**Background**

A supplier of teaching material sells robot kits to schools and clubs. It wants a four-servo walking biped that pupils aged ten and up build, program and take apart again for the next class. It must be a cheap product, because schools buy class sets. The maker is a small kit workshop that cuts flat sheet and assembles circuit boards.

**Goals**

- Walk forward on a smooth table at 20 mm/s or more, and stand on both feet without power.
- Sense an obstacle 0.5 m ahead.
- Look like a character to children.
- Take programs over USB and commands from a phone by radio.
- Go together with hand tools and no soldering by pupils. Every joint in the frame can be undone.
- Survive being picked up by the head or by one foot.

**Constraints**

- Standing size: at most 175 mm high and 155 mm wide.
- Mass: at most 400 g, ready to walk.
- Power: 18650 cells, which the schools already stock. They are changed without tools and charged from a USB socket.
- One switch stops all four servos, even with the USB lead plugged in.
- The controller keeps the Uno outline (68.6 × 53.3 mm) and its socket rows, because the course's wiring exercises are written for them.
- Use: indoors, up to 35 °C.
- Volume: 5,000 kits a year.
- There is no money for moulds and no labour for finishing pieces by hand.

The designer's answer:

**What four servos can do**

Four servos give two axes per leg. The obvious pair is a hip that swings the leg fore and aft and an ankle that rolls. But if the leg swings 30 degrees, the sole tips 30 degrees with it, and the foot stands on an edge. I turn the hip about a vertical axis instead, and the sole stays level. The ankle rolls about a fore-and-aft axis.

The hips stand 66 mm apart, so the middle of the body is 33 mm from either one. If one foot holds and its hip turns from -30 to +30 degrees, the body advances 2 × 33 × sin 30 = 33 mm. The feet will slip, so I count on 20 mm a step. At 0.7 s a step that is 29 mm/s.

It cannot lift a foot with the body level. The weight acts 33 mm inboard of the standing ankle, and the pads reach only 15 mm inboard. So it shuffles: the ankles rock the weight toward one foot, and the hips slide the other forward along the floor.

**Servo size**

I take 367 g for the whole robot, or 3.6 N. If one ankle had to hold all of it, the torque would be 3.6 N × 33 mm = 0.12 N m. Twisting a flat foot that carries half the weight, at friction 1 and with the pads on average 31 mm from the hip axis, takes 1.8 N × 31 mm = 0.056 N m.

An MG90S micro servo stalls at 0.18 N m, and I rate it at a third of that, 0.06 N m. Walking should ask an ankle for about 0.03 N m rms and 0.10 N m at most, and a hip for under 0.05 N m rms, estimates still to be tested. Speed is ample: a 30 degree sine at 0.7 s a step peaks at 30 × π / 0.7 = 135 degrees/s, against 600. Standard 40 mm servos weigh about 45 g each against 13.4 g. Four of them would bring the robot to about 493 g, over the limit. The metal gears are for pupils who turn the joints by hand.

**Fifteen flat plates**

A moulded body needs moulds, and folded metal needs a second operation on every piece. I cut the whole frame from 3 mm PETG sheet by laser: fifteen plates of nine patterns, black, with the edges left as cut. Acrylic is stiffer, but it is brittle, and a fall from a table may break a plate into splinters that could cut a child. The feet share their patterns; the sole is turned over for the other side.

Plates meet at right angles with two or four tabs, and one M3 screw runs into a nut held in a T-slot. Glue would be cheaper, but the next class must take the robot apart. The sheet's thickness varies, so it is bought and gauged to 2.8 to 3.1 mm, and the slots are 3.25 mm wide. The screws have flat heads in plain holes, which saves countersinking. Their heads stand 1.3 mm proud, so the 2 mm rubber pads under the soles keep them 0.7 mm off the table.

**Legs that straddle the ankle servo**

The ankle servo lies behind an upright on the sole, shaft forward. Hung on that shaft alone, the leg would load the servo's small bushes in pitch. So each leg has two plates, 43.5 mm apart from middle to middle. The front one carries the servo horn, and the rear one turns on an M3 screw in a heel upright. The gap at the rear is 1.2 mm, which takes up thick sheet and the float of the tabs. The pivot screw is 14 mm long; a 10 mm one would end 1.3 mm short of the lock nut's far face, where the nylon ring sits.

The ankle axis is 24 mm above the floor and 27 mm below the leg top. The upright's farthest top corner is 22.4 mm from the axis, so it passes under the leg top at any roll.

The weakest place in a leg plate is the root of its two tabs, 10 mm of width in all. If one foot catches and the whole weight pushes it at friction 1, one plate alone sees 3.6 N × 51 mm / 15 mm³ = 12 MPa. PETG yields near 50 MPa, though the tabs' sharp corners use up part of that margin.

The hip has no second bearing. The servo hangs shaft down through the lower deck and the leg hangs on its horn. Two short arms on the horn bear on the leg top when the body rolls.

**Where the cells go**

The stalled servos take 4 × 0.8 = 3.2 A and the logic 0.5 A, so I fit a 5 A converter at 5 V. From one cell that is 18.5 W / 3.7 V = 5 A before losses. From two in series it is 2.5 A, or about 3.6 A with losses and flat cells, which a 4 A thermal cut-out and a 5 A plug and switch still carry. I use two.

On top of the upper deck the cells would raise the weight. They hang under it instead, in a bought box with its lid down, 75 mm above the floor. The box and its bosses take 23.7 mm of the 25 mm between the decks. The lid slides out to the rear, and the cells drop through a hatch in the lower deck. A protection board in the rear of the box watches each cell, and the cut-out between the cells opens at 45 °C.

**Head and boards**

An infrared sensor depends on the colour of the obstacle. An ultrasonic range finder does not, and its two 16 mm cans make eyes. The head is one plate with the cans through it, plus ears, a mouth and two antennae.

The controller has the Uno outline and socket rows, with an ESP32 for the radio and three-pin servo headers inboard of the sockets. The cells alone feed the servo rail, so the box's slide switch stops all four servos with or without USB. While USB charges the cells, the converter is held off.

**Leads and order of assembly**

Each ankle lead is 300 mm long. It hangs in a loop between the legs and rises through a slot in the lower deck, beside the path of the battery lid. A tie gathers the leads above the controller, with slack at each joint.

The workshop solders the boards, and fits the protection board with its wired cut-out into the battery box. It screws the controller's standoffs to the upper deck, then the box, which covers two of their screws, and sticks the insulating film, the cut-out and the pull ribbon inside the box. The film and the cut-out keep the cells from shorting and overheating, too much to rest on a ten-year-old's sticking, so the box stays on the deck between classes. Pupils then:

1. Fit the hip servos and standoffs to the lower deck.
2. Build the legs, feet and head.
3. Fit the head and the controller to the upper deck, join the decks, plug in the leads and put in the cells. The head's screw is driven from below, 3 mm in front of the battery box, which leaves room for a 5 mm screwdriver.
4. Switch on, so that the program holds every servo at its middle.
5. Hang one leg on its hip spline, fit its foot on the ankle spline and the rear pivot, and do the same on the other side.

With 21 teeth a horn lands within 8.6 degrees, and a trim in the program removes the rest. Each foot goes on after its leg, because the hip's centre screw is driven from below. Servicing a hip therefore means taking its foot off first.

**Check against the brief**

- Walking at 20 mm/s: 29 mm/s expected, to be tested. It has no balance sensor and will veer a little.
- Standing without power: it rests on eight pads with both soles flat; to be tested.
- Obstacle at 0.5 m: to be tested.
- A character to children: to be tested with a class.
- USB programs and phone commands: the controller has both, to be tested.
- Hand tools, no soldering by pupils: met. Frame joints that undo: met between the plates. The battery box's four screws lie under a film stuck inside the box, which must be peeled off and replaced if the box is taken off the deck. Each rebuild needs a new cable tie, which the kit must include; how often the horns' screw holes can be reused is to be tested.
- Picked up by the head: 3.6 N at an antenna's tip gives 3.6 × 16 / 5.7 mm³ = 10 MPa at its root. By a foot: a leg should take about 28 N, an estimate. Both to be tested.
- Height: met, 158 mm against 175 mm. Width: met, 139 mm against 155 mm.
- Mass: 367 g estimated against 400 g, without the three boards' chips, the converter and the USB socket. These must be added to the sum; to be weighed.
- 18650 cells changed without tools: met. The ankle leads cross under the rear of the hatch and must be pushed aside.
- Charging from USB: 0.29 A, so a slow overnight charge; to be tested. It draws 8.4 × 0.29 / 5 = 0.49 A before losses and logic, too much for a 0.5 A port. The current must come down, or a 1.5 A supply be specified, as the logic can take another 0.5 A.
- One switch stops all servos: met, as it cuts off the cells, their only supply.
- Uno outline and socket rows: met, 68.6 × 53.3 mm with the Uno's rows. A stacked board will not seat while the servo plugs are in, since they stand 16.5 mm high and the sockets 8.5 mm. If the course stacks boards, which the buyer must say, taller sockets are needed.
- 35 °C: to be tested, with 10 °C in hand before the cut-out opens.
- Cheap at 5,000 a year without moulds or hand finishing: the processes suit it; not costed, so the whole kit must be priced before release.

PETG is tougher than acrylic but about a third less stiff. Before any kit goes to a school, the legs' stiffness, the fit of the tabs, the price and a fall from table height must be checked for that sheet.

Some other weak spots stay open. The M3 screws may only be finger-tight and can shake loose; lock nuts in taller T-slot pockets must be tried, with 12 mm screws to reach their nylon rings and a deeper slot in the head. The hip's roll load rests on the servo's bushes; if they wear in a walking test, the hip needs a second bearing. Each servo can turn 90 degrees either way, far enough for the feet to strike each other, so the program must keep them apart, with angle limits still to be worked out. Before the boards are ordered, the protection transistors' resistance, the monitor's trip voltage and the charger's thermistor input need checking against data sheets.

design.py (build123d, millimetres) builds the pieces and their assembly, and ends with product, the parts list, where each made piece names the folder of its shop programs. Its other words: bodies: what moves as one, the first standing still; joins: how the copies of a body hold; joints: a tree, each at 0 in the pose drawn; cables: drawn only; order: each copy with the way it comes from, and how far; show: about six seconds of the product at work; comes_out: pulls right out; in_place: wound, tied or threaded where it sits; yearly: how many are made in a year; spec: the ratings, loads, sizes and flows of such a product; drives: what moves each axis; balances: it walks, flies, swims or balances. Part 1 of 2:

FILE: design.py
"""Four-servo walking biped: laser-cut PETG plates, two hips, two ankles, ultrasonic eyes and an ESP32 controller."""
import math

from build123d import *


# ---------------------------------------------------------------- sheet and its joints
T = 3  # PETG sheet
SHEET_LIMITS = (2.8, 3.1)  # it is bought and gauged to these, so that the thickest tab enters a slot cut 0.1 small
PLAY = 0.25  # of a tab in its slot
TAB_LEAD = 0.4  # chamfer on the tabs' corners
M3_HOLE = 3.4
M2_HOLE = 2.2
TSLOT_W = 3.2
TSLOT_DEPTH = 8.5
NUT_SEAT = 2.7  # from a plate's shoulder to the nut in its T-slot
POCKET_W, POCKET_H = 5.8, 2.6  # takes an ISO 4032 M3 nut
LINE_W, LINE_DEPTH = 0.2, 0.3  # engraved lines

# ---------------------------------------------------------------- hardware
M3, M3_PITCH = 3, 0.5
M2, M2_PITCH = 2, 0.4
M2_5, M2_5_PITCH, M2_5_HOLE = 2.5, 0.45, 2.7  # in the servos' output shafts
FLAT_HEAD_D, FLAT_RIM = 5.5, 0.25  # ISO 7046
FLAT_PROUD = FLAT_RIM + (FLAT_HEAD_D - M3_HOLE) / 2  # the cone seats on the rim of a plain hole
LONG_SCREW, SHORT_SCREW = 10, 6
POST_SCREW = 8
PAN_HEADS = {M2: (3.5, 1.3, 2.2), M2_5: (4.5, 1.7, 2.8), M3: (5.6, 2.4, 3.2)}  # diameter, height, crown: JIS B 1111, and ISO 7045 for M3
NUTS = {M2: (4, 1.6), M3: (5.5, 2.4)}  # ISO 4032: across flats, height
LOCK_NUT_H, LOCK_COLLAR_D = 4, 5.2  # ISO 10511 M3
TAPPER_D, TAPPER_L, TAPPER_PITCH = 1.7, 6, 0.65
TAPPER_HEAD_D, TAPPER_HEAD_H, TAPPER_WASHER_T = 4.2, 1.2, 0.4
STANDOFF_AF = 4.7
DECK_GAP, BOARD_GAP = 25, 10  # lengths of the standoffs
STANDOFF_THREAD = 8

# ---------------------------------------------------------------- MG90S servo (22.8 x 12.2, ears at 27.8, 30.5 high over the spline) and its horns
SERVO_L, SERVO_W = 22.8, 12.2
SERVO_AXIS = 6.1  # from the lead's end of the case
SERVO_OFFSET = SERVO_L / 2 - SERVO_AXIS  # from the shaft to the middle of the case
SERVO_EARS, SERVO_EAR_T, SERVO_PITCH = 32.3, 2.5, 27.8
SERVO_BACK, SERVO_TOP, SERVO_COLLAR = 19, 4, 7  # heights from the ears' seating face
SERVO_SEAMS = (-3.5, -13)
SERVO_COLLAR_D, SERVO_GEAR_D, SERVO_GEAR_AT = 11.6, 5.6, 6.6
SERVO_PIN_D, SERVO_PIN_AT = 2.4, 12  # boss over the first gear's pin
SERVO_LEAD_Z = -15.2
SERVO_WINDOW = (SERVO_L + 0.3, SERVO_W + 0.4)
SPLINE_D, SPLINE_ROOT, SPLINE_TEETH, SPLINE_L = 4.8, 4.3, 21, 3.6  # micro servo spline
SPLINE_PLAY = 0.04
SERVO_GAP = 8.5  # from the ears to the plate that the horn drives
SPLINE_END = SERVO_GAP + T
HORN_T, HORN_REACH = 2, 18
HORN_HUB_D, HORN_HUB_L = 7, 3.4
HORN_RING_D, HORN_RING_H, HORN_RECESS_D = 7.4, 3, 4.8
HORN_ROOT_W, HORN_TIP_W = 6.6, 5
HORN_HOLE_D = 1.3
HORN_HOLES = [5.8 + 2.5 * k for k in range(5)]
HORN_RIB_W, HORN_RIB_PITCH, HORN_RIB_END = 0.6, 2.6, 5.6
CROSS_REACH, CROSS_W = 9, 4.5  # the hip horn's two short arms, which bear on the leg top when the body rolls
HUB_HOLE = HORN_HUB_D + 0.15
ANKLE_HORN_SCREWS = (HORN_HOLES[1], HORN_HOLES[3])
HIP_HORN_SCREWS = (-HORN_HOLES[3], HORN_HOLES[3])

# ---------------------------------------------------------------- foot; x outboard from the ankle axis, toes toward -y
PAD_D, PAD_T = 9.5, 2
PAD_PLACES = [(-10, -34), (28, -32), (-9, 15), (14, 26)]
INNER_TOE, MIDDLE_TOE, OUTER_TOE = (-9.5, -34), (7.3, -36.5), (24, -33.5)
TOE_R, MIDDLE_TOE_R, TOE_BLEND = 9.5, 10.5, 2.5
HEEL, HEEL_R = (4.5, 16), 19
ANKLE_H = 19  # above the sole
UPRIGHT_W, UPRIGHT_H, UPRIGHT_R = 32.5, 29.5, 5
UPRIGHT_TAB_W, UPRIGHT_TAB_PITCH = 6, 20
HEEL_TAB_W, HEEL_TAB_PITCH = 4, 13
PIVOT_HOLE = 3.2
PIVOT_GAP = 1.2  # thick sheet (0.2), the float of four tab joints (0.5) and the servo and horn (0.3) leave 0.2 of it
PIVOT_END_PLAY, PIVOT_SCREW = 0.1, 14

# ---------------------------------------------------------------- leg
HIP_X = 33
TOE_OUT = 5  # degrees, as the robot stands
LEG_W, LEG_L = 21, 27  # length from the leg top's underside to the ankle axis
LEG_TAB_W = 5
LEG_FRONT_Y, LEG_REAR_Y = -23, 20.5  # middles of the two leg plates
LEG_TOP_LIP, LEG_TOP_R = 2, 1
UPRIGHT_Y = LEG_FRONT_Y + SERVO_GAP
HEEL_Y = LEG_REAR_Y + T + PIVOT_GAP
SERVO_RANGE = [-90, 90]

# ---------------------------------------------------------------- heights
SOLE_TOP = PAD_T + T
ANKLE_Z = SOLE_TOP + ANKLE_H
LEG_TOP_Z = ANKLE_Z + LEG_L
LOWER_TOP = LEG_TOP_Z + T + SERVO_GAP
UPPER_Z = LOWER_TOP + DECK_GAP
UPPER_TOP = UPPER_Z + T

# ---------------------------------------------------------------- decks
POST_X, POST_Y = 35, 34
LOWER_W, LOWER_L, LOWER_R, LOWER_FRONT = 89, 83, 15, -43.5
HATCH_W, HATCH_L, HATCH_R, HATCH_Y = 44, 74, 4, -2  # the cells are changed through it
LEAD_SLOT_AT, LEAD_SLOT, LEAD_SLOT_R = (27, 30), (4, 10), 1.5  # each passes a servo's plug and holds an ankle lead clear of the battery lid
UPPER_W, UPPER_L, UPPER_R, UPPER_FRONT = 79, 87, 10, -44.5
CHIN_W, CHIN_L, CHIN_R = 58.5, 3, 1.5  # the upper deck's lip under the head
BOARD_LINE = (56, 68)  # engraved round the controller's place

# ---------------------------------------------------------------- head; heights from the upper deck
HEAD_Y = -44
HEAD_R, HEAD_CENTRE = 32.4, 21.5
CHEEK_R, CHEEK_CENTRE = 11, 13.5
NECK_W = 53
HEAD_TAB_W, HEAD_TAB_PITCHES = 6, (18, 42)  # four short slots keep the lip in front of them stiff
HEAD_TSLOT_DEPTH = 6.7
EARS_W, EAR_H, EAR_R, EAR_CENTRE = 75.5, 17, 4, 20.5
EAR_SLOT_W, EAR_SLOT_H, EAR_SLOT_R = 2.8, 10.5, 1.5
BALL_D, BALL_PITCH, BALL_H = 11.2, 19.5, 61.5
STALK_W, STALK_ANGLE, STALK_BLEND = 3.8, 39, 1.2
EYE_H, EYE_PITCH, EYE_HOLE = 21, 26, 17
BRIDGE_H, BRIDGE_RISE = 4.4, 3.2  # the window over the header's solder joints, above the eyes' middle
MOUTH_H, MOUTH_SPAN, MOUTH_RISE, MOUTH_W = 11, 6.2, 1.2, 3.5
FACE_W, FACE_LOW, FACE_HIGH, FACE_LOW_R, FACE_HIGH_R = 56, 6.2, 40, 4.5, 13

# ---------------------------------------------------------------- boards and their connectors
PCB_T = 1.6
PITCH = 2.54  # 0.1 inch headers
PIN, PIN_HOLE, PIN_OUT, PIN_TAIL = 0.64, 1, 6, 3
ANGLED_BACK = 1.5
PLUG_L, PLUG_W, PLUG_MOUTH, PLUG_GRIP = 14, 2.5, 1.7, 0.03
SOCKET_H, SOCKET_MOUTH, SOCKET_DEPTH = 8.5, 1, 6.5
SENSOR_W, SENSOR_H, SENSOR_R = 49, 22, 2
SENSOR_SCREWS = (43, 16)
CAN_D, CAN_L, CAN_BORE, CAN_FLOOR = 16, 12, 12.6, 4
CAN_PIN_D, CAN_PIN_PITCH = 0.8, 10
CONE_D, CONE_Z, CONE_DEPTH, CONE_STEM = 7, 10, 1.6, 2
MESH_SINK, MESH_T, MESH_PITCH, MESH_WIRE = 0.7, 0.2, 0.9, 0.25
UNO_L, UNO_W = 68.6, 53.3  # Arduino Uno outline; x runs forward from the USB end
UNO_OUTLINE = [(0, 0), (66, 0), (66, 2.5), (UNO_L, 5.1), (UNO_L, 38), (66, 40.5), (66, 51.8), (64.5, UNO_W), (0, UNO_W)]
UNO_R = 1
BOARD_HOLE = 3.2
BOARD_HOLES = [(14, 2.6), (14, 50.7), (66, 7.6), (66, 35.6)]
BOARD_REAR_Y = 39
DIGITAL_ROW, ANALOG_ROW = 50.8, 2.54  # Uno shield pattern
SOCKET_STRIPS = [(10, 18.8, DIGITAL_ROW), (8, 45.72, DIGITAL_ROW), (8, 27.94, ANALOG_ROW), (6, 50.8, ANALOG_ROW)]  # ways, first pin
SERVO_HEADER_WAYS = 6
SERVO_HEADER_STARTS = (SOCKET_STRIPS[0][1] + 4 * PITCH, SOCKET_STRIPS[1][1])
SIGNAL_ROW, POWER_ROW, GROUND_ROW = (DIGITAL_ROW - k * PITCH for k in (1, 2, 3))
RESET_AT = (6, 48.5)
RESET_W, RESET_BODY_H, RESET_H, RESET_KNOB_D, RESET_TRAVEL = 6, 3.5, 5, 3.5, 0.25
RESET_LEGS, RESET_LEG_D = (6.5, 4.5), 0.6
JACK_AT = (12, 13)  # the centre pin's terminal
JACK_W, JACK_H, JACK_L, JACK_BLOCK, JACK_FRONT, JACK_AXIS = 9, 11, 14.5, 3.5, 13.7, 6.5
JACK_TABS = [(0, 0, 90), (-6, 0, 90), (-3, -4.7, 0)]  # centre pin, sleeve, switch: x, y, angle
JACK_TAB, JACK_SLOT = (2, 0.4), (3, 1)
BARREL_D, BARREL_PIN, BARREL_L = 5.5, 2.1, 9.5  # DC plug 5.5 x 2.1
GRIP_D, GRIP_L, GRIP_GAP, RELIEF_D, RELIEF_L, RELIEF_RIBS = 10, 25, 1, 7.5, 13, 4

# ---------------------------------------------------------------- battery box, lid down
BOX_W, BOX_H, BOX_L, BOX_R = 42.5, 22, 90, 4
BOX_FRONT = -41
BOX_WALL, BOX_FLOOR = 2, 1.5
BOX_BOSS_D, BOX_BOSS_H = 8, 1.7  # clear the screw heads under the deck
BOX_SCREWS = [(x, y) for y in (-21, 16) for x in (-13.5, 13.5)]
BOX_SCREW_SINK = 0.3  # from the box's back to the seat of each screw
BAY_L = 72
LID_T, LID_SKIRT, LID_SKIRT_T, LID_PLAY = 1.3, 8.5, 1, 0.1
LID_RAIL_W, LID_RAIL_H, LID_RAIL_Z = 0.4, 1.2, 6.5
LATCH_W, LATCH_H, LATCH_Z, LATCH_DEPTH = 12, 3.3, 1.2, 1.4
TONGUE_W, TONGUE_H, TONGUE_L = 9, 1.5, 1.7
CELL_D, CELL_L, CELL_TIP_D, CELL_TIP_H = 18.4, 65, 6.6, 1.2  # 18650, button top
CELL_X = 9.6
CONTACT_T, CONTACT_W, CONTACT_DOME = 0.4, 12, 0.6
SPRING_BASE_D, SPRING_TIP_D, SPRING_WIRE, SPRING_PRESS = 9, 5, 0.6, 0.2
SWITCH_Y, SWITCH_KNOB, SWITCH_KNOB_H, SWITCH_TRAVEL = 45.5, 3.4, 2.5, 3
SWITCH_FOOT, SWITCH_FOOT_T = 4.6, 1
SWITCH_BODY = (12.7, 4, 5)
BOX_LEAD = (-13, -6)  # x and z of the lead's hole in the rear wall
BOX_BACK = UPPER_Z - BOX_BOSS_H
BAY_FRONT = BOX_FRONT + BOX_WALL
LINER_W, LINER_L, LINER_T, LINER_R = 34, 68, 0.25, 2
BAY_REAR = BAY_FRONT + BAY_L
LINER_Z = -BOX_FLOOR - LINER_T
RIBBON_W, RIBBON_T, RIBBON_Y, RIBBON_ROOT, RIBBON_TAIL = 10, 0.1, -8, 2, 4  # pulls the first cell out of the bay
CELL_Z = LINER_Z - RIBBON_T - CELL_D / 2

# ---------------------------------------------------------------- protection of the cells, inside the battery box
PROTECTOR_W, PROTECTOR_H, PROTECTOR_R = 36, 15, 1.5  # its board stands behind the bay's rear wall
PROTECTOR_GAP, PROTECTOR_SEAT = 1.5, 4  # two square pads on that wall leave room for the solder joints
PROTECTOR_Y = BAY_REAR + BOX_FLOOR + PROTECTOR_GAP
TAG_W, TAG_OUT = 1, 1  # the terminals' solder tags
WIRE_HOLE = 1.3  # for the tags and the 22 AWG leads
TAG_HOLES = [(CELL_X, 0), (-CELL_X, 0)]  # the pair's plus and minus
CUTOUT_HOLES, TAP_HOLE, OUTPUT_HOLES = [(1.4, 5.4), (-1.4, 5.4)], (0, 2.6), [(-4.6, 5.4), (5.4, -5.4)]
WIRE_NOTCH = (6, 8)  # in the bay's rear wall
CUTOUT, CUTOUT_Y = (5.4, 13.5, 3), 12  # the thermal cut-out in its sleeve, between the two cells

# ---------------------------------------------------------------- wires
WIRE_D, WIRE_PITCH, POWER_WIRE_D, CURL_R = 1.1, 1.15, 1.4, 4
TIE_AT = Vector(13, 26, 138)
TIE_BUNDLE, TIE_W, TIE_T, TIE_HEAD = 9, 2.5, 1, (5, 4.7, 3.6)

UP = (Align.CENTER, Align.CENTER, Align.MIN)
DOWN = (Align.CENTER, Align.CENTER, Align.MAX)
ABOVE = (Align.CENTER, Align.MIN)
BELOW = (Align.CENTER, Align.MAX)
SIDES = (1, -1)  # the robot's left and right


def corners_near(sketch, points, reach):
    return [v for v in sketch.vertices() if any(math.dist((v.X, v.Y), p) < reach for p in points)]


def row(count, start):
    return [start + k * PITCH for k in range(count)]


# ================================================================ PETG plates, each drawn flat
def t_slot(depth=TSLOT_DEPTH):
    """Screw channel and nut pocket, running up from a shoulder at y = 0."""
    with BuildSketch() as slot:
        Rectangle(TSLOT_W, depth, align=ABOVE)
        with Locations((0, NUT_SEAT)):
            Rectangle(POCKET_W, POCKET_H, align=ABOVE)
    return slot.sketch


def tabs(width, pitch):
    """Two tabs below a shoulder at y = 0."""
    with BuildSketch() as pair:
        with GridLocations(pitch, 0, 2, 1):
            Rectangle(width, T, align=BELOW)
        chamfer(pair.vertices().group_by(Axis.Y)[0], TAB_LEAD)
    return pair.sketch


def tab_seat(width, pitch):
    """Two slots and the screw hole between them, which take a plate on edge."""
    with BuildSketch() as seat:
        with GridLocations(pitch, 0, 2, 1):
            Rectangle(width + PLAY, T + PLAY)
        Circle(M3_HOLE / 2)
    return seat.sketch


def servo_seat():
    """Window and ear holes for a micro servo that lies along x."""
    with BuildSketch() as seat:
        Rectangle(*SERVO_WINDOW)
        with GridLocations(SERVO_PITCH, 0, 2, 1):
            Circle(M2_HOLE / 2)
    return seat.sketch


def round_ended(length):
    """A strip of the leg's width, from a shoulder at y = 0 to a half circle about an axis."""
    with BuildSketch() as strip:
        Rectangle(LEG_W, length, align=ABOVE)
        with Locations((0, length)):
            Circle(LEG_W / 2)
    return strip.sketch


def engraved(outline):
    """The band that the beam takes along the edge of an outline."""
    return offset(outline, LINE_W / 2, mode=Mode.PRIVATE) - offset(outline, -LINE_W / 2, mode=Mode.PRIVATE)


def face_line():
    with BuildSketch() as face:
        with Locations((0, FACE_LOW)):
            Rectangle(FACE_W, FACE_HIGH - FACE_LOW, align=ABOVE)
        fillet(face.vertices().group_by(Axis.Y)[-1], FACE_HIGH_R)
        fillet(face.vertices().group_by(Axis.Y)[0], FACE_LOW_R)
    return face.sketch


def board_line():
    with BuildSketch() as place:
        with Locations((0, BOARD_REAR_Y - UNO_L / 2)):
            RectangleRounded(*BOARD_LINE, UNO_R)
    return place.sketch


def make_head():
    lean = math.radians(STALK_ANGLE)
    stalk_l = BALL_PITCH / 2 / math.sin(lean)
    stalk_root = BALL_H - stalk_l * math.cos(lean)
    fork = stalk_root + STALK_W / 2 / math.sin(lean)
    with BuildPart() as head:
        with BuildSketch() as outline:
            with Locations((0, HEAD_CENTRE)):  # crown
                Circle(HEAD_R)
                Rectangle(2 * HEAD_R, HEAD_R, align=BELOW, mode=Mode.SUBTRACT)
                Rectangle(2 * HEAD_R, HEAD_CENTRE - CHEEK_CENTRE, align=BELOW)
            with Locations((0, CHEEK_CENTRE)):
                with GridLocations(2 * (HEAD_R - CHEEK_R), 0, 2, 1):
                    Circle(CHEEK_R)
            Rectangle(NECK_W, CHEEK_CENTRE, align=ABOVE)
            with Locations((0, EAR_CENTRE)):
                RectangleRounded(EARS_W, EAR_H, EAR_R)
            with Locations(*[Location((0, stalk_root), -side * STALK_ANGLE) for side in SIDES]):  # antennae
                Rectangle(STALK_W, stalk_l, align=ABOVE)
            with Locations((0, BALL_H)), GridLocations(BALL_PITCH, 0, 2, 1):
                Circle(BALL_D / 2)
            fillet(corners_near(outline, [(0, fork)], STALK_W / 2), STALK_BLEND)
            for pitch in HEAD_TAB_PITCHES:
                add(tabs(HEAD_TAB_W, pitch))
            add(t_slot(HEAD_TSLOT_DEPTH), mode=Mode.SUBTRACT)
        extrude(amount=T)
        with BuildSketch():  # ear slots
            with Locations((0, EAR_CENTRE)):
                RectangleRounded(2 * (HEAD_R + EAR_SLOT_W), EAR_SLOT_H, EAR_SLOT_R)
                Rectangle(2 * HEAD_R, EAR_H, mode=Mode.SUBTRACT)
        extrude(amount=T, mode=Mode.SUBTRACT)
        with BuildSketch():  # eyes, bridge, sensor screws and mouth
            with Locations((0, EYE_H)):
                with GridLocations(EYE_PITCH, 0, 2, 1):
                    Circle(EYE_HOLE / 2)
                with GridLocations(*SENSOR_SCREWS, 2, 2):
                    Circle(M2_HOLE / 2)
            with Locations((0, EYE_H + BRIDGE_RISE)):
                Rectangle(EYE_PITCH, BRIDGE_H)
            with BuildLine(mode=Mode.PRIVATE):
                smile = ThreePointArc((-MOUTH_SPAN / 2, MOUTH_H + MOUTH_RISE), (0, MOUTH_H), (MOUTH_SPAN / 2, MOUTH_H + MOUTH_RISE))
            SlotArc(smile, MOUTH_W)
        extrude(amount=T, mode=Mode.SUBTRACT)
        with BuildSketch(Plane.XY.offset(T)):
            add(engraved(face_line()))
        extrude(amount=-LINE_DEPTH, mode=Mode.SUBTRACT)
    return head.part


def make_upper_deck():
    with BuildPart() as deck:
        with BuildSketch():
            with Locations((0, UPPER_FRONT)):
                RectangleRounded(UPPER_W, UPPER_L, UPPER_R, align=ABOVE)
                RectangleRounded(CHIN_W, 2 * CHIN_L, CHIN_R)
            with Locations((0, HEAD_Y)):
                for pitch in HEAD_TAB_PITCHES:
                    add(tab_seat(HEAD_TAB_W, pitch), mode=Mode.SUBTRACT)
            with Locations(*POSTS, *BOARD_POSTS, *BOX_SCREWS):
                Circle(M3_HOLE / 2, mode=Mode.SUBTRACT)
        extrude(amount=T)
        with BuildSketch(Plane.XY.offset(T)):
            add(engraved(board_line()))
        extrude(amount=-LINE_DEPTH, mode=Mode.SUBTRACT)
    return deck.part


def make_lower_deck():
    with BuildPart() as deck:
        with BuildSketch():
            with Locations((0, LOWER_FRONT)):
                RectangleRounded(LOWER_W, LOWER_L, LOWER_R, align=ABOVE)
            with Locations((0, HATCH_Y)):
                RectangleRounded(HATCH_W, HATCH_L, HATCH_R, mode=Mode.SUBTRACT)
            with Locations(*[(side * HIP_X, SERVO_OFFSET) for side in SIDES]):
                add(servo_seat(), rotation=90, mode=Mode.SUBTRACT)
            with Locations(*LEAD_SLOTS):
                RectangleRounded(*LEAD_SLOT, LEAD_SLOT_R, mode=Mode.SUBTRACT)
            with Locations(*POSTS):
                Circle(M3_HOLE / 2, mode=Mode.SUBTRACT)
        extrude(amount=T)
    return deck.part


def make_leg_top():
    with BuildPart() as top:
        with BuildSketch():
            with Locations((0, (LEG_FRONT_Y + LEG_REAR_Y) / 2)):
                RectangleRounded(LEG_W, LEG_REAR_Y - LEG_FRONT_Y + T + 2 * LEG_TOP_LIP, LEG_TOP_R)
            with Locations((0, LEG_FRONT_Y), (0, LEG_REAR_Y)):
                add(tab_seat(LEG_TAB_W, LEG_W - LEG_TAB_W), mode=Mode.SUBTRACT)
            Circle(HUB_HOLE / 2, mode=Mode.SUBTRACT)
            with Locations(*[(0, y) for y in HIP_HORN_SCREWS]):
                Circle(M2_HOLE / 2, mode=Mode.SUBTRACT)
        extrude(amount=T)
    return top.part


def make_front_leg():
    with BuildPart() as plate:
        with BuildSketch():
            add(round_ended(LEG_L))
            add(tabs(LEG_TAB_W, LEG_W - LEG_TAB_W))
            add(t_slot(), mode=Mode.SUBTRACT)
            with Locations((0, LEG_L)):
                Circle(HUB_HOLE / 2, mode=Mode.SUBTRACT)
            with Locations(*[(0, LEG_L - r) for r in ANKLE_HORN_SCREWS]):
                Circle(M2_HOLE / 2, mode=Mode.SUBTRACT)
        extrude(amount=T)
    return plate.part


def make_rear_leg():
    with BuildPart() as plate:
        with BuildSketch():
            add(round_ended(LEG_L))
            add(tabs(LEG_TAB_W, LEG_W - LEG_TAB_W))
            add(t_slot(), mode=Mode.SUBTRACT)
            with Locations((0, LEG_L)):
                Circle(PIVOT_HOLE / 2, mode=Mode.SUBTRACT)
        extrude(amount=T)
    return plate.part


def make_ankle_upright():
    with BuildPart() as plate:
        with BuildSketch() as outline:
            Rectangle(UPRIGHT_W, UPRIGHT_H, align=ABOVE)
            fillet(outline.vertices().group_by(Axis.Y)[-1], UPRIGHT_R)
            add(tabs(UPRIGHT_TAB_W, UPRIGHT_TAB_PITCH))
            add(t_slot(), mode=Mode.SUBTRACT)
            with Locations((0, ANKLE_H)):
                add(servo_seat(), mode=Mode.SUBTRACT)
        extrude(amount=T)
    return plate.part


def make_heel_upright():
    with BuildPart() as plate:
        with BuildSketch():
            add(round_ended(ANKLE_H))
            add(tabs(HEEL_TAB_W, HEEL_TAB_PITCH))
            add(t_slot(), mode=Mode.SUBTRACT)
            with Locations((0, ANKLE_H)):
                Circle(PIVOT_HOLE / 2, mode=Mode.SUBTRACT)
        extrude(amount=T)
    return plate.part


def flank(toe, side):
    """Ends of the straight edge that touches a toe and the heel."""
    way = Vector(HEEL) - Vector(toe)
    normal = way.normalized().rotate(Axis.Z, -side * math.degrees(math.acos((TOE_R - HEEL_R) / way.length)))
    return Vector(toe) + normal * TOE_R, Vector(HEEL) + normal * HEEL_R


def make_sole():
    """The left sole; turned over, it is the right one."""
    (inner_front, inner_rear), (outer_front, outer_rear) = flank(INNER_TOE, -1), flank(OUTER_TOE, 1)
    clefts = [((toe[0] + MIDDLE_TOE[0]) / 2, MIDDLE_TOE[1] - MIDDLE_TOE_R / 3) for toe in (INNER_TOE, OUTER_TOE)]
    with BuildPart() as sole:
        with BuildSketch() as outline:
            Polygon(inner_front, INNER_TOE, OUTER_TOE, outer_front, outer_rear, inner_rear, align=None)
            with Locations(INNER_TOE, OUTER_TOE):
                Circle(TOE_R)
            with Locations(MIDDLE_TOE):
                Circle(MIDDLE_TOE_R)
            with Locations(HEEL):
                Circle(HEEL_R)
            fillet(corners_near(outline, clefts, TOE_BLEND), TOE_BLEND)
            with Locations((SERVO_OFFSET, UPRIGHT_Y)):
                add(tab_seat(UPRIGHT_TAB_W, UPRIGHT_TAB_PITCH), mode=Mode.SUBTRACT)
            with Locations((0, HEEL_Y)):
                add(tab_seat(HEEL_TAB_W, HEEL_TAB_PITCH), mode=Mode.SUBTRACT)
        extrude(amount=T)
    return sole.part


def make_pad():
    with BuildPart() as pad:
        Cylinder(PAD_D / 2, PAD_T, align=UP)
    return pad.part


# ================================================================ circuit boards, bare
def make_controller():
    with BuildPart() as board:
        with BuildSketch() as outline:
            Polygon(*UNO_OUTLINE, align=None)
            fillet(outline.vertices(), UNO_R)
            with Locations(*BOARD_HOLES):
                Circle(BOARD_HOLE / 2, mode=Mode.SUBTRACT)
            with Locations(*[(x, y) for ways, start, y in SOCKET_STRIPS for x in row(ways, start)]):
                Circle(PIN_HOLE / 2, mode=Mode.SUBTRACT)
            with Locations(*SERVO_HEADER_PLACES), GridLocations(PITCH, PITCH, SERVO_HEADER_WAYS, 3):
                Circle(PIN_HOLE / 2, mode=Mode.SUBTRACT)
            with Locations(RESET_AT), GridLocations(*RESET_LEGS, 2, 2):
                Circle(PIN_HOLE / 2, mode=Mode.SUBTRACT)
            with Locations(JACK_AT), Locations(*[Location((x, y), angle) for x, y, angle in JACK_TABS]):
                SlotOverall(*JACK_SLOT, mode=Mode.SUBTRACT)
        extrude(amount=PCB_T)
    return board.part


def make_sensor_board():
    with BuildPart() as board:
        with BuildSketch():
            RectangleRounded(SENSOR_W, SENSOR_H, SENSOR_R)
            with GridLocations(*SENSOR_SCREWS, 2, 2):
                Circle(M2_HOLE / 2, mode=Mode.SUBTRACT)
            with GridLocations(EYE_PITCH, 0, 2, 1), GridLocations(0, CAN_PIN_PITCH, 1, 2):
                Circle(PIN_HOLE / 2, mode=Mode.SUBTRACT)
            with Locations((0, BRIDGE_RISE)), GridLocations(PITCH, 0, 4, 1):
                Circle(PIN_HOLE / 2, mode=Mode.SUBTRACT)
        extrude(amount=PCB_T)
    return board.part


def make_protection_board():
    with BuildPart() as board:
        with BuildSketch():
            RectangleRounded(PROTECTOR_W, PROTECTOR_H, PROTECTOR_R)
            with Locations(*TAG_HOLES, *CUTOUT_HOLES, TAP_HOLE, *OUTPUT_HOLES):
                Circle(WIRE_HOLE / 2, mode=Mode.SUBTRACT)
        extrude(amount=PCB_T)
    return board.part


# ================================================================ servo and horns
def spline(play=0):
    """The 21-tooth section of the output shaft."""
    radii = ((SPLINE_ROOT + play) / 2, (SPLINE_D + play) / 2)
    points = [Vector(radii[k % 2], 0).rotate(Axis.Z, k * 180 / SPLINE_TEETH) for k in range(2 * SPLINE_TEETH)]
    with BuildSketch() as section:
        Polygon(*points, align=None)
    return section.sketch


def make_servo_case():
    """The ears seat on z = 0, the shaft runs up z, the lead leaves at +x."""
    corner, seam, screw_d, screw_inset = 0.8, 0.25, 2, 1.5
    with BuildPart() as case:
        with BuildSketch(Plane.XY.offset(-SERVO_BACK)), Locations((-SERVO_OFFSET, 0)):
            RectangleRounded(SERVO_L, SERVO_W, corner)
        extrude(amount=SERVO_BACK + SERVO_TOP)
        chamfer(case.faces().sort_by(Axis.Z)[-1].edges() + case.faces().sort_by(Axis.Z)[0].edges(), seam)
        for z in SERVO_SEAMS:  # gear cap, middle and bottom cover
            with BuildSketch(Plane.XY.offset(z)), Locations((-SERVO_OFFSET, 0)):
                Rectangle(SERVO_EARS, SERVO_EARS)
                RectangleRounded(SERVO_L - 2 * seam, SERVO_W - 2 * seam, corner, mode=Mode.SUBTRACT)
            extrude(amount=seam, mode=Mode.SUBTRACT)
        with BuildSketch(), Locations((-SERVO_OFFSET, 0)):  # ears, with open holes
            RectangleRounded(SERVO_EARS, SERVO_W, corner)
            with GridLocations(SERVO_PITCH, 0, 2, 1):
                Circle(M2_HOLE / 2, mode=Mode.SUBTRACT)
            with GridLocations(SERVO_EARS, 0, 2, 1):
                Rectangle(SERVO_EARS - SERVO_PITCH, M2_HOLE / 2, mode=Mode.SUBTRACT)
        extrude(amount=-SERVO_EAR_T)
        with BuildSketch(Plane.XY.offset(SERVO_TOP - seam)):  # covers of the output gear and its neighbour
            Circle(SERVO_COLLAR_D / 2)
            with Locations((-SERVO_GEAR_AT, 0)):
                Circle(SERVO_GEAR_D / 2)
        extrude(amount=SERVO_COLLAR - SERVO_TOP + seam)
        with Locations((-SERVO_PIN_AT, 0, SERVO_TOP)):
            Cylinder(SERVO_PIN_D / 2, 2 * seam, align=UP)
        with Locations((0, 0, SERVO_COLLAR)):  # the output's bush
            Hole((SPLINE_D + 0.06) / 2, SERVO_COLLAR - SERVO_TOP)
        with BuildSketch(Plane.XY.offset(-SERVO_BACK)), Locations((-SERVO_OFFSET, 0)):  # four case screws, sunk
            with GridLocations(SERVO_L - 2 * screw_inset, SERVO_W - 2 * screw_inset, 2, 2):
                Circle(screw_d / 2)
        extrude(amount=2 * seam, mode=Mode.SUBTRACT)
        with Locations((SERVO_AXIS, 0, SERVO_LEAD_Z)):
            Box(2 * WIRE_D, 3 * WIRE_PITCH + 2 * seam, WIRE_D + 2 * seam, mode=Mode.SUBTRACT)
    return case.part


def make_servo_output():
    with BuildPart() as shaft:
        with Locations((0, 0, SERVO_TOP)):
            Cylinder(SPLINE_D / 2, SPLINE_END - SPLINE_L - SERVO_TOP, align=UP)
        with BuildSketch(Plane.XY.offset(SPLINE_END)):
            add(spline())
        extrude(amount=-SPLINE_L)
        with Locations((0, 0, SPLINE_END)):
            Hole(M2_5 / 2, SHORT_SCREW)
    return shaft.part


def horn(arms, cross=False):
    """The long arms lie on the plate at z = 0 and point along x; the hub passes down through the plate."""
    tip = HORN_REACH - HORN_TIP_W / 2
    with BuildPart() as part:
        with BuildSketch(), PolarLocations(0, arms):
            Polygon((0, -HORN_ROOT_W / 2), (tip, -HORN_TIP_W / 2), (tip, HORN_TIP_W / 2), (0, HORN_ROOT_W / 2), align=None)
            with Locations((tip, 0)):
                Circle(HORN_TIP_W / 2)
            with Locations(*[(r, 0) for r in HORN_HOLES]):
                Circle(HORN_HOLE_D / 2, mode=Mode.SUBTRACT)
        extrude(amount=HORN_T)
        if cross:
            with BuildSketch():
                SlotOverall(2 * CROSS_REACH, CROSS_W, rotation=90)
                with GridLocations(0, 2 * HORN_HOLES[0], 1, 2):
                    Circle(HORN_HOLE_D / 2, mode=Mode.SUBTRACT)
            extrude(amount=HORN_T)
        for arm in range(arms):  # three gussets at each root
            for k, end in ((-1, HORN_RIB_END), (0, HORN_HOLES[0] - HORN_HOLE_D / 2), (1, HORN_RIB_END)):
                with BuildSketch(Plane.XZ.rotated((0, 0, 180 * arm)).offset(k * HORN_RIB_PITCH)):
                    Polygon((HORN_RECESS_D / 2, HORN_T), (end, HORN_T), (HORN_RECESS_D / 2, HORN_RING_H), align=None)
                extrude(amount=HORN_RIB_W / 2, both=True)
        Cylinder(HORN_RING_D / 2, HORN_RING_H, align=UP)
        Cylinder(HORN_HUB_D / 2, HORN_HUB_L, align=DOWN)
        chamfer(part.faces().sort_by(Axis.Z)[0].edges(), 0.3)
        with BuildSketch():
            add(spline(SPLINE_PLAY))
        extrude(amount=-HORN_HUB_L, mode=Mode.SUBTRACT)
        with Locations((0, 0, HORN_RING_H)):
            CounterBoreHole(M2_5_HOLE / 2, HORN_RECESS_D / 2, HORN_RING_H - HORN_T, HORN_RING_H)
    return part.part


def make_ankle_horn():
    return horn(1)


def make_hip_horn():
    return horn(2, cross=True)


# ================================================================ screws, nuts and standoffs
def cross_recess(top, size):
    with BuildPart() as recess:
        for plane in (Plane.XZ, Plane.YZ):
            with BuildSketch(plane):
                Polygon((-size / 2, top), (-size / 6, top - size / 2), (size / 6, top - size / 2), (size / 2, top), align=None)
            extrude(amount=size / 9, both=True)
    return recess.part


def screw(profile, recess):
    """Turns a half section (radius, z) and sinks the cross into its top."""
    with BuildPart() as part:
        with BuildSketch(Plane.XZ):
            Polygon(*profile, align=None)
        revolve(axis=Axis.Z)
        add(cross_recess(max(z for r, z in profile), recess), mode=Mode.SUBTRACT)
    return part.part


def flat_screw(length):
    """z = 0 is where the cone meets the rim of its hole."""
    r, tip, lead = M3 / 2, FLAT_PROUD - length, 0.35
    return screw([(0, tip), (r - lead, tip), (r, tip + lead), (r, r - M3_HOLE / 2), (FLAT_HEAD_D / 2, FLAT_PROUD - FLAT_RIM), (FLAT_HEAD_D / 2, FLAT_PROUD), (0, FLAT_PROUD)], M3)


def pan_screw(d, length):
    (head_d, head_h, crown), lead = PAN_HEADS[d], 0.12 * d
    with BuildPart() as part:
        Cylinder(head_d / 2, head_h, align=UP)
        fillet(part.faces().sort_by(Axis.Z)[-1].edges(), (head_d - crown) / 2)
        Cylinder(d / 2, length, align=DOWN)
        chamfer(part.faces().sort_by(Axis.Z)[0].edges(), lead)
        add(cross_recess(head_h, crown - lead), mode=Mode.SUBTRACT)
    return part.part


def make_flat_screw_m3x10():
    return flat_screw(LONG_SCREW)


def make_flat_screw_m3x8():
    return flat_screw(POST_SCREW)


def make_board_screw():
    return pan_screw(M3, SHORT_SCREW)


def make_pivot_screw():
    return pan_screw(M3, PIVOT_SCREW)


def make_screw_m2x10():
    return pan_screw(M2, LONG_SCREW)


def make_spline_screw():
    return pan_screw(M2_5, SHORT_SCREW)


def make_horn_screw():
    r, head = TAPPER_D / 2, TAPPER_HEAD_D / 2
    return screw([(0, -TAPPER_L), (r / 2, -TAPPER_L), (r, r - TAPPER_L), (r, 0), (head, 0), (head, TAPPER_WASHER_T),
                  (TAPPER_D, TAPPER_WASHER_T), (TAPPER_D - TAPPER_WASHER_T, TAPPER_HEAD_H), (0, TAPPER_HEAD_H)], TAPPER_D)


def hexagon(across_flats, length):
    """Hexagon bar with turned ends; its corners lie along x."""
    with BuildPart() as bar:
        Cylinder(0.59 * across_flats, length, align=UP)
        chamfer(bar.edges().filter_by(GeomType.CIRCLE), 0.08 * across_flats)
        with BuildSketch():
            RegularPolygon(across_flats / 2, 6, major_radius=False)
        extrude(amount=length, mode=Mode.INTERSECT)
    return bar.part


def nut(d):
    with BuildPart() as part:
        add(hexagon(*NUTS[d]))
        Hole(d / 2)
    return part.part


def make_nut_m3():
    return nut(M3)


def make_nut_m2():
    return nut(M2)


def make_lock_nut():
    with BuildPart() as part:
        add(hexagon(*NUTS[M3]))
        Cylinder(LOCK_COLLAR_D / 2, LOCK_NUT_H, align=UP)
        fillet(part.faces().sort_by(Axis.Z)[-1].edges(), 0.6)
        Hole(M3 / 2)
    return part.part


def make_deck_standoff():
    with BuildPart() as part:
        add(hexagon(STANDOFF_AF, DECK_GAP))
        with Locations((0, 0, 0), (0, 0, DECK_GAP - STANDOFF_THREAD)):
            Cylinder(M3 / 2, STANDOFF_THREAD, align=UP, mode=Mode.SUBTRACT)
    return part.part


def make_board_standoff():
    with BuildPart() as part:
        add(hexagon(STANDOFF_AF, BOARD_GAP))
        Hole(M3 / 2)
    return part.part


# ================================================================ parts soldered to the boards; z = 0 is the board's face
def make_transducer():
    cone_floor = CONE_Z - CONE_DEPTH
    with BuildPart() as can:
        Cylinder(CAN_D / 2, CAN_L, align=UP)
        fillet(can.faces().sort_by(Axis.Z)[-1].edges(), 0.4)
        with Locations((0, 0, CAN_L)):
            Hole(CAN_BORE / 2, CAN_L - CAN_FLOOR)
        with BuildSketch(Plane.XZ):  # the radiating cone on its stem
            Polygon((0, CAN_FLOOR), (CONE_STEM / 2, CAN_FLOOR), (CONE_STEM / 2, cone_floor - MESH_T), (CONE_D / 2, CONE_Z - MESH_SINK),
                    (CONE_D / 2, CONE_Z), (0, cone_floor), align=None)
        revolve(axis=Axis.Z)
        with GridLocations(0, CAN_PIN_PITCH, 1, 2):
            Cylinder(CAN_PIN_D / 2, PIN_TAIL, align=DOWN)
    return can.part


def make_transducer_screen():
    """The black liner of the can, closed by its mesh."""
    top, inside, wires = CAN_L - MESH_SINK, CAN_BORE / 2 - MESH_SINK / 2, 13
    with BuildPart() as screen:
        with BuildSketch(Plane.XY.offset(top)):
            with GridLocations(MESH_PITCH, 0, wires, 1):
                Rectangle(MESH_WIRE, CAN_BORE)
            with GridLocations(0, MESH_PITCH, 1, wires):
                Rectangle(CAN_BORE, MESH_WIRE)
            Circle(inside + MESH_WIRE / 2, mode=Mode.INTERSECT)
        extrude(amount=-MESH_T)
        with BuildSketch(Plane.XZ):
            Polygon((CONE_STEM, CAN_FLOOR), (CAN_BORE / 2, CAN_FLOOR), (CAN_BORE / 2, top), (inside, top), (inside, 2 * CAN_FLOOR), (CONE_STEM, 2 * CAN_FLOOR), align=None)
        revolve(axis=Axis.Z)
    return screen.part


def socket_strip(ways):
    with BuildPart() as strip:
        Box(ways * PITCH, PLUG_W, SOCKET_H, align=UP)
        with Locations((0, 0, SOCKET_H)), GridLocations(PITCH, 0, ways, 1):
            Box(SOCKET_MOUTH, SOCKET_MOUTH, SOCKET_DEPTH, align=DOWN, mode=Mode.SUBTRACT)
        with GridLocations(PITCH, 0, ways, 1):
            Box(PIN, PIN / 2, PIN_TAIL, align=DOWN)
    return strip.part


def make_socket_strip_10():
    return socket_strip(10)


def make_socket_strip_8():
    return socket_strip(8)


def make_socket_strip_6():
    return socket_strip(6)


def make_servo_header_pin():
    with BuildPart() as pin:
        with Locations((0, 0, -PIN_TAIL)):
            Box(PIN, PIN, PIN_TAIL + PITCH + PIN_OUT, align=UP)
    return pin.part


def make_servo_header():
    with BuildPart() as bar:
        Box(SERVO_HEADER_WAYS * PITCH, 3 * PITCH, PITCH, align=UP)
        with GridLocations(PITCH, PITCH, SERVO_HEADER_WAYS, 3):
            add(make_servo_header_pin(), mode=Mode.SUBTRACT)
    return bar.part


def make_sensor_header_pin():
    """An angled pin that points along +y."""
    with BuildPart() as pin:
        with Locations((0, 0, (PITCH + PIN) / 2)):
            Box(PIN, PIN, PIN_TAIL + (PITCH + PIN) / 2, align=DOWN)
            Box(PIN, ANGLED_BACK + PITCH + PIN_OUT, PIN, align=(Align.CENTER, Align.MIN, Align.MAX))
    return pin.part


def make_sensor_header():
    with BuildPart() as bar:
        with Locations((0, ANGLED_BACK + PITCH / 2)):
            Box(4 * PITCH, PITCH, PITCH, align=UP)
        with GridLocations(PITCH, 0, 4, 1):
            add(make_sensor_header_pin(), mode=Mode.SUBTRACT)
    return bar.part

def plug(ways):
    """A crimp housing that slips over header pins; its wires leave at the top."""
    with BuildPart() as housing:
        Box(PLUG_W, PLUG_W + (ways - 1) * PITCH, PLUG_L, align=UP)
        with GridLocations(0, PITCH, 1, ways):
            Box(PIN - PLUG_GRIP, PIN - PLUG_GRIP, PIN_OUT + 1, align=UP, mode=Mode.SUBTRACT)
            with Locations((0, 0, PLUG_L)):
                Box(PLUG_MOUTH, PLUG_MOUTH, 1, align=DOWN, mode=Mode.SUBTRACT)
    return housing.part


def make_servo_plug():
    return plug(3)


def make_jumper_plug():
    return plug(1)


def make_reset_switch():
    with BuildPart() as body:
        Box(RESET_W, RESET_W, RESET_BODY_H, align=UP)
        with Locations((0, 0, RESET_BODY_H)):
            with GridLocations(RESET_LEGS[1], RESET_LEGS[1], 2, 2):  # pegs that rivet the cover on
                Cylinder(0.4, 0.3, align=UP)
            Hole(RESET_KNOB_D / 2 + 0.05, 1 + RESET_TRAVEL)
        with Locations((0, 0, 1)), GridLocations(*RESET_LEGS, 2, 2):
            Cylinder(RESET_LEG_D / 2, PIN_TAIL + 1, align=DOWN)
    return body.part


def make_reset_button():
    with BuildPart() as button:
        with Locations((0, 0, RESET_H)):
            Cylinder(RESET_KNOB_D / 2, RESET_H - RESET_BODY_H + 1, align=DOWN)
        chamfer(button.faces().sort_by(Axis.Z)[-1].edges(), 0.15)
    return button.part


def make_power_socket():
    """The plug enters from -x; the origin is the centre pin's terminal."""
    mouth = Plane.YZ.offset(-JACK_FRONT)
    with BuildPart() as body:
        with BuildSketch(mouth):
            Rectangle(JACK_W, JACK_AXIS, align=ABOVE)
            with Locations((0, JACK_AXIS)):
                Circle(JACK_W / 2 - 0.4)
        extrude(amount=JACK_L)
        with BuildSketch(mouth):
            Rectangle(JACK_W, JACK_H, align=ABOVE)
        extrude(amount=JACK_BLOCK)
        with BuildSketch(mouth), Locations((0, JACK_AXIS)):
            Circle((BARREL_D - PLUG_GRIP) / 2)
            Circle(BARREL_PIN / 2, mode=Mode.SUBTRACT)
        extrude(amount=BARREL_L, mode=Mode.SUBTRACT)
        with Locations(*[Location((x, y, 1), (0, 0, angle)) for x, y, angle in JACK_TABS]):
            Box(JACK_TAB[0], JACK_TAB[1] + 0.1, PIN_TAIL + 1, align=DOWN)
    return body.part


def make_power_plug():
    """The barrel's tip is at z = 0 and the lead leaves at the top."""
    grip, relief = BARREL_L + GRIP_GAP, BARREL_L + GRIP_GAP + GRIP_L
    with BuildPart() as body:
        with BuildSketch(Plane.XZ):
            Polygon((BARREL_PIN / 2, 0), (BARREL_D / 2, 0), (BARREL_D / 2, grip), (GRIP_D / 2, grip), (GRIP_D / 2, relief - GRIP_GAP * 3), (RELIEF_D / 2, relief),
                    (RELIEF_D / 2 - GRIP_GAP, relief + RELIEF_L), (0, relief + RELIEF_L), (0, grip), (BARREL_PIN / 2, grip), align=None)
            with Locations(*[(RELIEF_D / 2, relief + (k + 1) * RELIEF_L / (RELIEF_RIBS + 1)) for k in range(RELIEF_RIBS)]):
                Rectangle(RELIEF_D / 2 - GRIP_GAP / 2, GRIP_GAP, mode=Mode.SUBTRACT)
        revolve(axis=Axis.Z)
    return body.part


# ================================================================ battery box; z = 0 is its back, y as in the robot
def across_box(y):
    return Plane.XZ.offset(-y)


def lid_section(play):
    """The lid's floor and skirts, with the rails that run in the case."""
    with BuildSketch() as section:
        with Locations((0, -BOX_H)):
            RectangleRounded(BOX_W, BOX_H, BOX_R, align=ABOVE)
            Rectangle(BOX_W, LID_SKIRT - play, align=ABOVE, mode=Mode.INTERSECT)
        with Locations((0, LID_T - play - BOX_H)):
            RectangleRounded(BOX_W - 2 * (LID_SKIRT_T - play), BOX_H, BOX_R - LID_SKIRT_T, align=ABOVE, mode=Mode.SUBTRACT)
        with Locations((0, LID_RAIL_Z - BOX_H)), GridLocations(BOX_W - 2 * LID_SKIRT_T, 0, 2, 1):
            Rectangle(2 * (LID_RAIL_W - play), LID_RAIL_H - 2 * play)
    return section.sketch


def make_battery_box():
    bay_w = BOX_W - 2 * BOX_WALL
    with BuildPart() as case:
        with BuildSketch(across_box(BOX_FRONT)):
            RectangleRounded(BOX_W, BOX_H, BOX_R, align=BELOW)
        extrude(amount=-BOX_L)
        fillet(case.faces().sort_by(Axis.Y)[0].edges(), 0.8)
        with BuildSketch(across_box(BAY_FRONT)):
            add(lid_section(0))
        extrude(amount=-BOX_L, mode=Mode.SUBTRACT)
        with BuildSketch(across_box(BAY_FRONT)), Locations((0, -BOX_FLOOR)):  # the cells' bay
            RectangleRounded(bay_w, 2 * BOX_H, BOX_R - BOX_WALL, align=BELOW)
        extrude(amount=-BAY_L, mode=Mode.SUBTRACT)
        with BuildSketch(across_box(BAY_REAR + BOX_FLOOR)), Locations((0, -2 * BOX_FLOOR)):  # room for the switch and the protection board
            RectangleRounded(bay_w, 2 * BOX_H, BOX_R - BOX_WALL, align=BELOW)
        extrude(amount=BAY_L + BOX_WALL + 2 * BOX_FLOOR - BOX_L, mode=Mode.SUBTRACT)
        with Locations((0, SWITCH_Y, -2 * BOX_FLOOR)):
            Box(*SWITCH_BODY, align=DOWN)
        with BuildSketch(across_box(PROTECTOR_Y)), Locations((0, CELL_Z)), GridLocations(2 * CELL_X, 0, 2, 1):  # the board's seats
            Rectangle(PROTECTOR_SEAT, PROTECTOR_SEAT)
        extrude(amount=PROTECTOR_GAP)
        with BuildSketch(across_box(PROTECTOR_Y)):  # ways for the tags and the wires
            with Locations((0, CELL_Z)), GridLocations(2 * CELL_X, 0, 2, 1):
                Rectangle(TAG_W + 2 * LID_PLAY, CONTACT_T + 2 * LID_PLAY)
            with Locations((0, -2 * BOX_FLOOR)):
                Rectangle(*WIRE_NOTCH, align=BELOW)
        extrude(amount=PROTECTOR_Y - BAY_REAR, mode=Mode.SUBTRACT)
        with BuildSketch(across_box(BOX_FRONT)), Locations((0, LATCH_Z - BOX_H)):  # recess and slot for the lid's tongue
            Rectangle(LATCH_W, LATCH_H, align=ABOVE)
        extrude(amount=-LATCH_DEPTH, mode=Mode.SUBTRACT)
        with BuildSketch(across_box(BOX_FRONT)), Locations((0, LATCH_Z - BOX_H)):
            Rectangle(TONGUE_W + 4 * LID_PLAY, TONGUE_H + 4 * LID_PLAY, align=ABOVE)
        extrude(amount=-BOX_L, mode=Mode.SUBTRACT)
        with Locations(*BOX_SCREWS):
            Cylinder(BOX_BOSS_D / 2, BOX_BOSS_H, align=UP)
        with Locations(*[Location((x, y, -BOX_SCREW_SINK), (180, 0, 0)) for x, y in BOX_SCREWS]):
            CounterSinkHole(M3_HOLE / 2, FLAT_HEAD_D / 2 + LID_PLAY, BOX_H / 2, 90)
            Cylinder(FLAT_HEAD_D / 2 + LID_PLAY, BOX_FLOOR, align=UP, mode=Mode.SUBTRACT)
        with Locations((0, SWITCH_Y)):
            Box(SWITCH_KNOB + SWITCH_TRAVEL, SWITCH_KNOB + 2 * LID_PLAY, BOX_WALL, align=DOWN, mode=Mode.SUBTRACT)
        with Locations((0, SWITCH_Y, -BOX_WALL)):
            Box(SWITCH_FOOT + SWITCH_TRAVEL, SWITCH_FOOT + 2 * LID_PLAY, SWITCH_FOOT_T + LID_PLAY, align=UP, mode=Mode.SUBTRACT)
        with BuildSketch(across_box(BOX_FRONT + BOX_L)), Locations(BOX_LEAD):
            SlotOverall(2 * POWER_WIRE_D + 0.6, POWER_WIRE_D + 0.4)
        extrude(amount=BOX_FLOOR, mode=Mode.SUBTRACT)
    return case.part


def make_battery_lid():
    with BuildPart() as lid:
        with BuildSketch(across_box(BAY_FRONT)):
            add(lid_section(LID_PLAY))
        extrude(amount=BOX_WALL - BOX_L)
        with BuildSketch(Plane.YZ), Locations((BAY_FRONT, LID_T - LID_PLAY - BOX_H)):  # the tongue that enters the window
            Polygon((-TONGUE_L, 4 * LID_PLAY), (0, 4 * LID_PLAY), (0, 0), (2 * TONGUE_L, 0), (TONGUE_L, TONGUE_H + 3 * LID_PLAY), (-TONGUE_L, TONGUE_H + 3 * LID_PLAY), align=None)
        extrude(amount=TONGUE_W / 2, both=True)
        with Locations(*[(0, BAY_FRONT + 12 + 2 * k, -BOX_H) for k in range(5)]):  # thumb grip
            Box(0.4 * BOX_W, 0.8, 0.3, align=UP, mode=Mode.SUBTRACT)
    return lid.part


def make_battery_switch():
    """The slider, drawn at "on"."""
    with BuildPart() as knob:
        with Locations((-SWITCH_TRAVEL / 2, SWITCH_Y, SWITCH_KNOB_H)):
            Box(SWITCH_KNOB, SWITCH_KNOB, SWITCH_KNOB_H + BOX_WALL, align=DOWN)
            with GridLocations(SWITCH_KNOB / 3, 0, 2, 1):
                Box(0.4, SWITCH_KNOB, 0.4, align=DOWN, mode=Mode.SUBTRACT)
        with Locations((-SWITCH_TRAVEL / 2, SWITCH_Y, -BOX_WALL)):
            Box(SWITCH_FOOT, SWITCH_FOOT, SWITCH_FOOT_T, align=UP)
    return knob.part


def make_battery_contacts():
    """The series link at the front and the two terminals at the rear, each cell between a dome and a conical spring."""
    spring_l = BAY_L - CELL_L - 2 * CONTACT_T - CONTACT_DOME + SPRING_PRESS
    with BuildPart() as contacts:
        with BuildSketch(across_box(BAY_FRONT)), Locations((0, CELL_Z)):
            RectangleRounded(2 * CELL_X + CONTACT_W, CONTACT_W, 1)
        extrude(amount=-CONTACT_T)
        with BuildSketch(across_box(BAY_REAR)), Locations((0, CELL_Z)), GridLocations(2 * CELL_X, 0, 2, 1):
            RectangleRounded(CONTACT_W, CONTACT_W, 1)
        extrude(amount=CONTACT_T)
        with BuildSketch(across_box(BAY_REAR)), Locations((0, CELL_Z)), GridLocations(2 * CELL_X, 0, 2, 1):  # solder tags
            Rectangle(TAG_W, CONTACT_T)
        extrude(amount=BAY_REAR - PROTECTOR_Y - PCB_T - TAG_OUT)
        for way, y in ((1, BAY_FRONT + CONTACT_T), (-1, BAY_REAR - CONTACT_T)):
            with Locations(Location((way * CELL_X, y, CELL_Z), (-90 * way, 0, 0))):
                Cone(CELL_TIP_D / 2, CELL_TIP_D / 3, CONTACT_DOME + SPRING_PRESS, align=UP)
            with Locations(Location((-way * CELL_X, y, CELL_Z), (-90 * way, 0, 0))):  # the coils are drawn as one cone
                Cone(SPRING_BASE_D / 2, SPRING_TIP_D / 2, spring_l, align=UP)
                Cone(SPRING_BASE_D / 2 - SPRING_WIRE, SPRING_TIP_D / 2 - SPRING_WIRE, spring_l, align=UP, mode=Mode.SUBTRACT)
    return contacts.part


def make_cell_liner():
    """Adhesive film between the cells and the heads of the box's screws."""
    with BuildPart() as liner:
        with BuildSketch():
            RectangleRounded(LINER_W, LINER_L, LINER_R)
        extrude(amount=LINER_T)
    return liner.part


def make_thermal_cutout():
    with BuildPart() as cutout:
        Box(*CUTOUT, align=DOWN)
        fillet(cutout.edges().filter_by(Axis.Y), 0.5)
    return cutout.part


def make_cell_ribbon():
    """Stuck to the liner at one end, it passes behind a cell; its tail lies under the lid."""
    centre, inner = Vector(-CELL_X, CELL_Z), CELL_D / 2
    with BuildPart() as ribbon:
        with BuildSketch(across_box(RIBBON_Y)):
            with Locations(centre):
                Circle(inner + RIBBON_T)
                Circle(inner, mode=Mode.SUBTRACT)
                Rectangle(CELL_D, 2 * CELL_D, align=(Align.MIN, Align.CENTER), mode=Mode.SUBTRACT)
                with Locations((0, inner)):
                    Rectangle(CELL_X - RIBBON_ROOT, RIBBON_T, align=(Align.MIN, Align.MIN))
                with Locations((0, -inner)):
                    Rectangle(RIBBON_TAIL, RIBBON_T, align=(Align.MIN, Align.MAX))
        extrude(amount=RIBBON_W / 2, both=True)
    return ribbon.part


def make_cell():
    with BuildPart() as cell:
        Cylinder(CELL_D / 2, CELL_L - CELL_TIP_H, align=UP)
        chamfer(cell.edges().filter_by(GeomType.CIRCLE), 0.4)
        Cylinder(CELL_TIP_D / 2, CELL_L, align=UP)
    return cell.part


def make_cable_tie():
    """Drawn closed round a bundle along z, its head toward +y."""
    with BuildPart() as tie:
        with BuildSketch():
            Circle(TIE_BUNDLE / 2 + TIE_T)
            Circle(TIE_BUNDLE / 2, mode=Mode.SUBTRACT)
        extrude(amount=TIE_W / 2, both=True)
        with BuildSketch(Plane.XZ.offset(-TIE_BUNDLE / 2)):
            RectangleRounded(*TIE_HEAD[:2], TIE_T)
        extrude(amount=-TIE_HEAD[2])
        with Locations((0, TIE_BUNDLE / 2 + TIE_HEAD[2])):  # the cut tail
            Box(TIE_T, 2 * TIE_T, TIE_W)
    return tie.part


# ================================================================ places
def seat(at, z, x=(1, 0, 0)):
    return Plane(origin=at, x_dir=x, z_dir=z).location


def on_edge(x, y, z, up):
    """A plate across the robot, centred on y, with its shoulder at height z; up is 1 if it stands and -1 if it hangs."""
    return seat((x, y + T / 2, z), (0, -1, 0), (up, 0, 0))


def point(place, *at):
    return (place * Pos(*at)).position


def way(place, *direction):
    return point(place, *direction) - place.position


OVER = Rot(180, 0, 0)
POSTS = [(side * POST_X, y) for y in (-POST_Y, POST_Y) for side in SIDES]
LEAD_SLOTS = [(side * LEAD_SLOT_AT[0], LEAD_SLOT_AT[1]) for side in SIDES]
BOARD_POSTS = [(v - UNO_W / 2, BOARD_REAR_Y - u) for u, v in BOARD_HOLES]
SERVO_HEADER_PLACES = [(start + (SERVO_HEADER_WAYS - 1) * PITCH / 2, POWER_ROW) for start in SERVO_HEADER_STARTS]

legs = [Location((side * HIP_X, 0, 0), (0, 0, side * TOE_OUT)) for side in SIDES]
soles = [legs[0] * Pos(0, 0, PAD_T), legs[1] * Location((0, 0, SOLE_TOP), (0, 180, 0))]
uprights = [leg * on_edge(side * SERVO_OFFSET, UPRIGHT_Y, SOLE_TOP, 1) for leg, side in zip(legs, SIDES)]
heels = [leg * on_edge(0, HEEL_Y, SOLE_TOP, 1) for leg in legs]
front_legs = [leg * on_edge(0, LEG_FRONT_Y, LEG_TOP_Z, -1) for leg in legs]
rear_legs = [leg * on_edge(0, LEG_REAR_Y, LEG_TOP_Z, -1) for leg in legs]
head_place = on_edge(0, HEAD_Y, UPPER_TOP, 1)
t_joints = [*uprights, *heels, *front_legs, *rear_legs, head_place]
hip_servos = [seat((side * HIP_X, 0, LOWER_TOP), (0, 0, -1), (0, -1, 0)) for side in SIDES]
ankle_servos = [leg * seat((0, UPRIGHT_Y + T / 2, ANKLE_Z), (0, -1, 0), (-side, 0, 0)) for leg, side in zip(legs, SIDES)]
hip_horns = [leg * seat((0, 0, LEG_TOP_Z), (0, 0, -1), (0, -1, 0)) for leg in legs]
ankle_horns = [leg * seat((0, LEG_FRONT_Y - T / 2, ANKLE_Z), (0, -1, 0), (0, 0, 1)) for leg in legs]
servo_ears = [servo * Pos(end * SERVO_PITCH / 2 - SERVO_OFFSET, 0, 0) for servo in hip_servos + ankle_servos for end in (1, -1)]
sensor = seat((0, HEAD_Y + T / 2, UPPER_TOP + EYE_H), (0, 1, 0), (-1, 0, 0))
sensor_holes = [sensor * at for at in GridLocations(*SENSOR_SCREWS, 2, 2)]
eyes = [sensor * Pos(side * EYE_PITCH / 2, 0, 0) * OVER for side in SIDES]
sensor_header = sensor * Pos(0, BRIDGE_RISE, PCB_T)
sensor_pins = [sensor_header * Pos(x, 0) for x in row(4, -1.5 * PITCH)]  # trigger, echo, 5 V, ground
sensor_plugs = [pin * Location((0, ANGLED_BACK + PITCH, PITCH / 2), (-90, 0, 0)) for pin in sensor_pins]
controller = Location((-UNO_W / 2, BOARD_REAR_Y, UPPER_TOP + BOARD_GAP), (0, 0, -90))
board_top = controller * Pos(0, 0, PCB_T)
strips = [board_top * Pos(start + (ways - 1) * PITCH / 2, y) for ways, start, y in SOCKET_STRIPS]
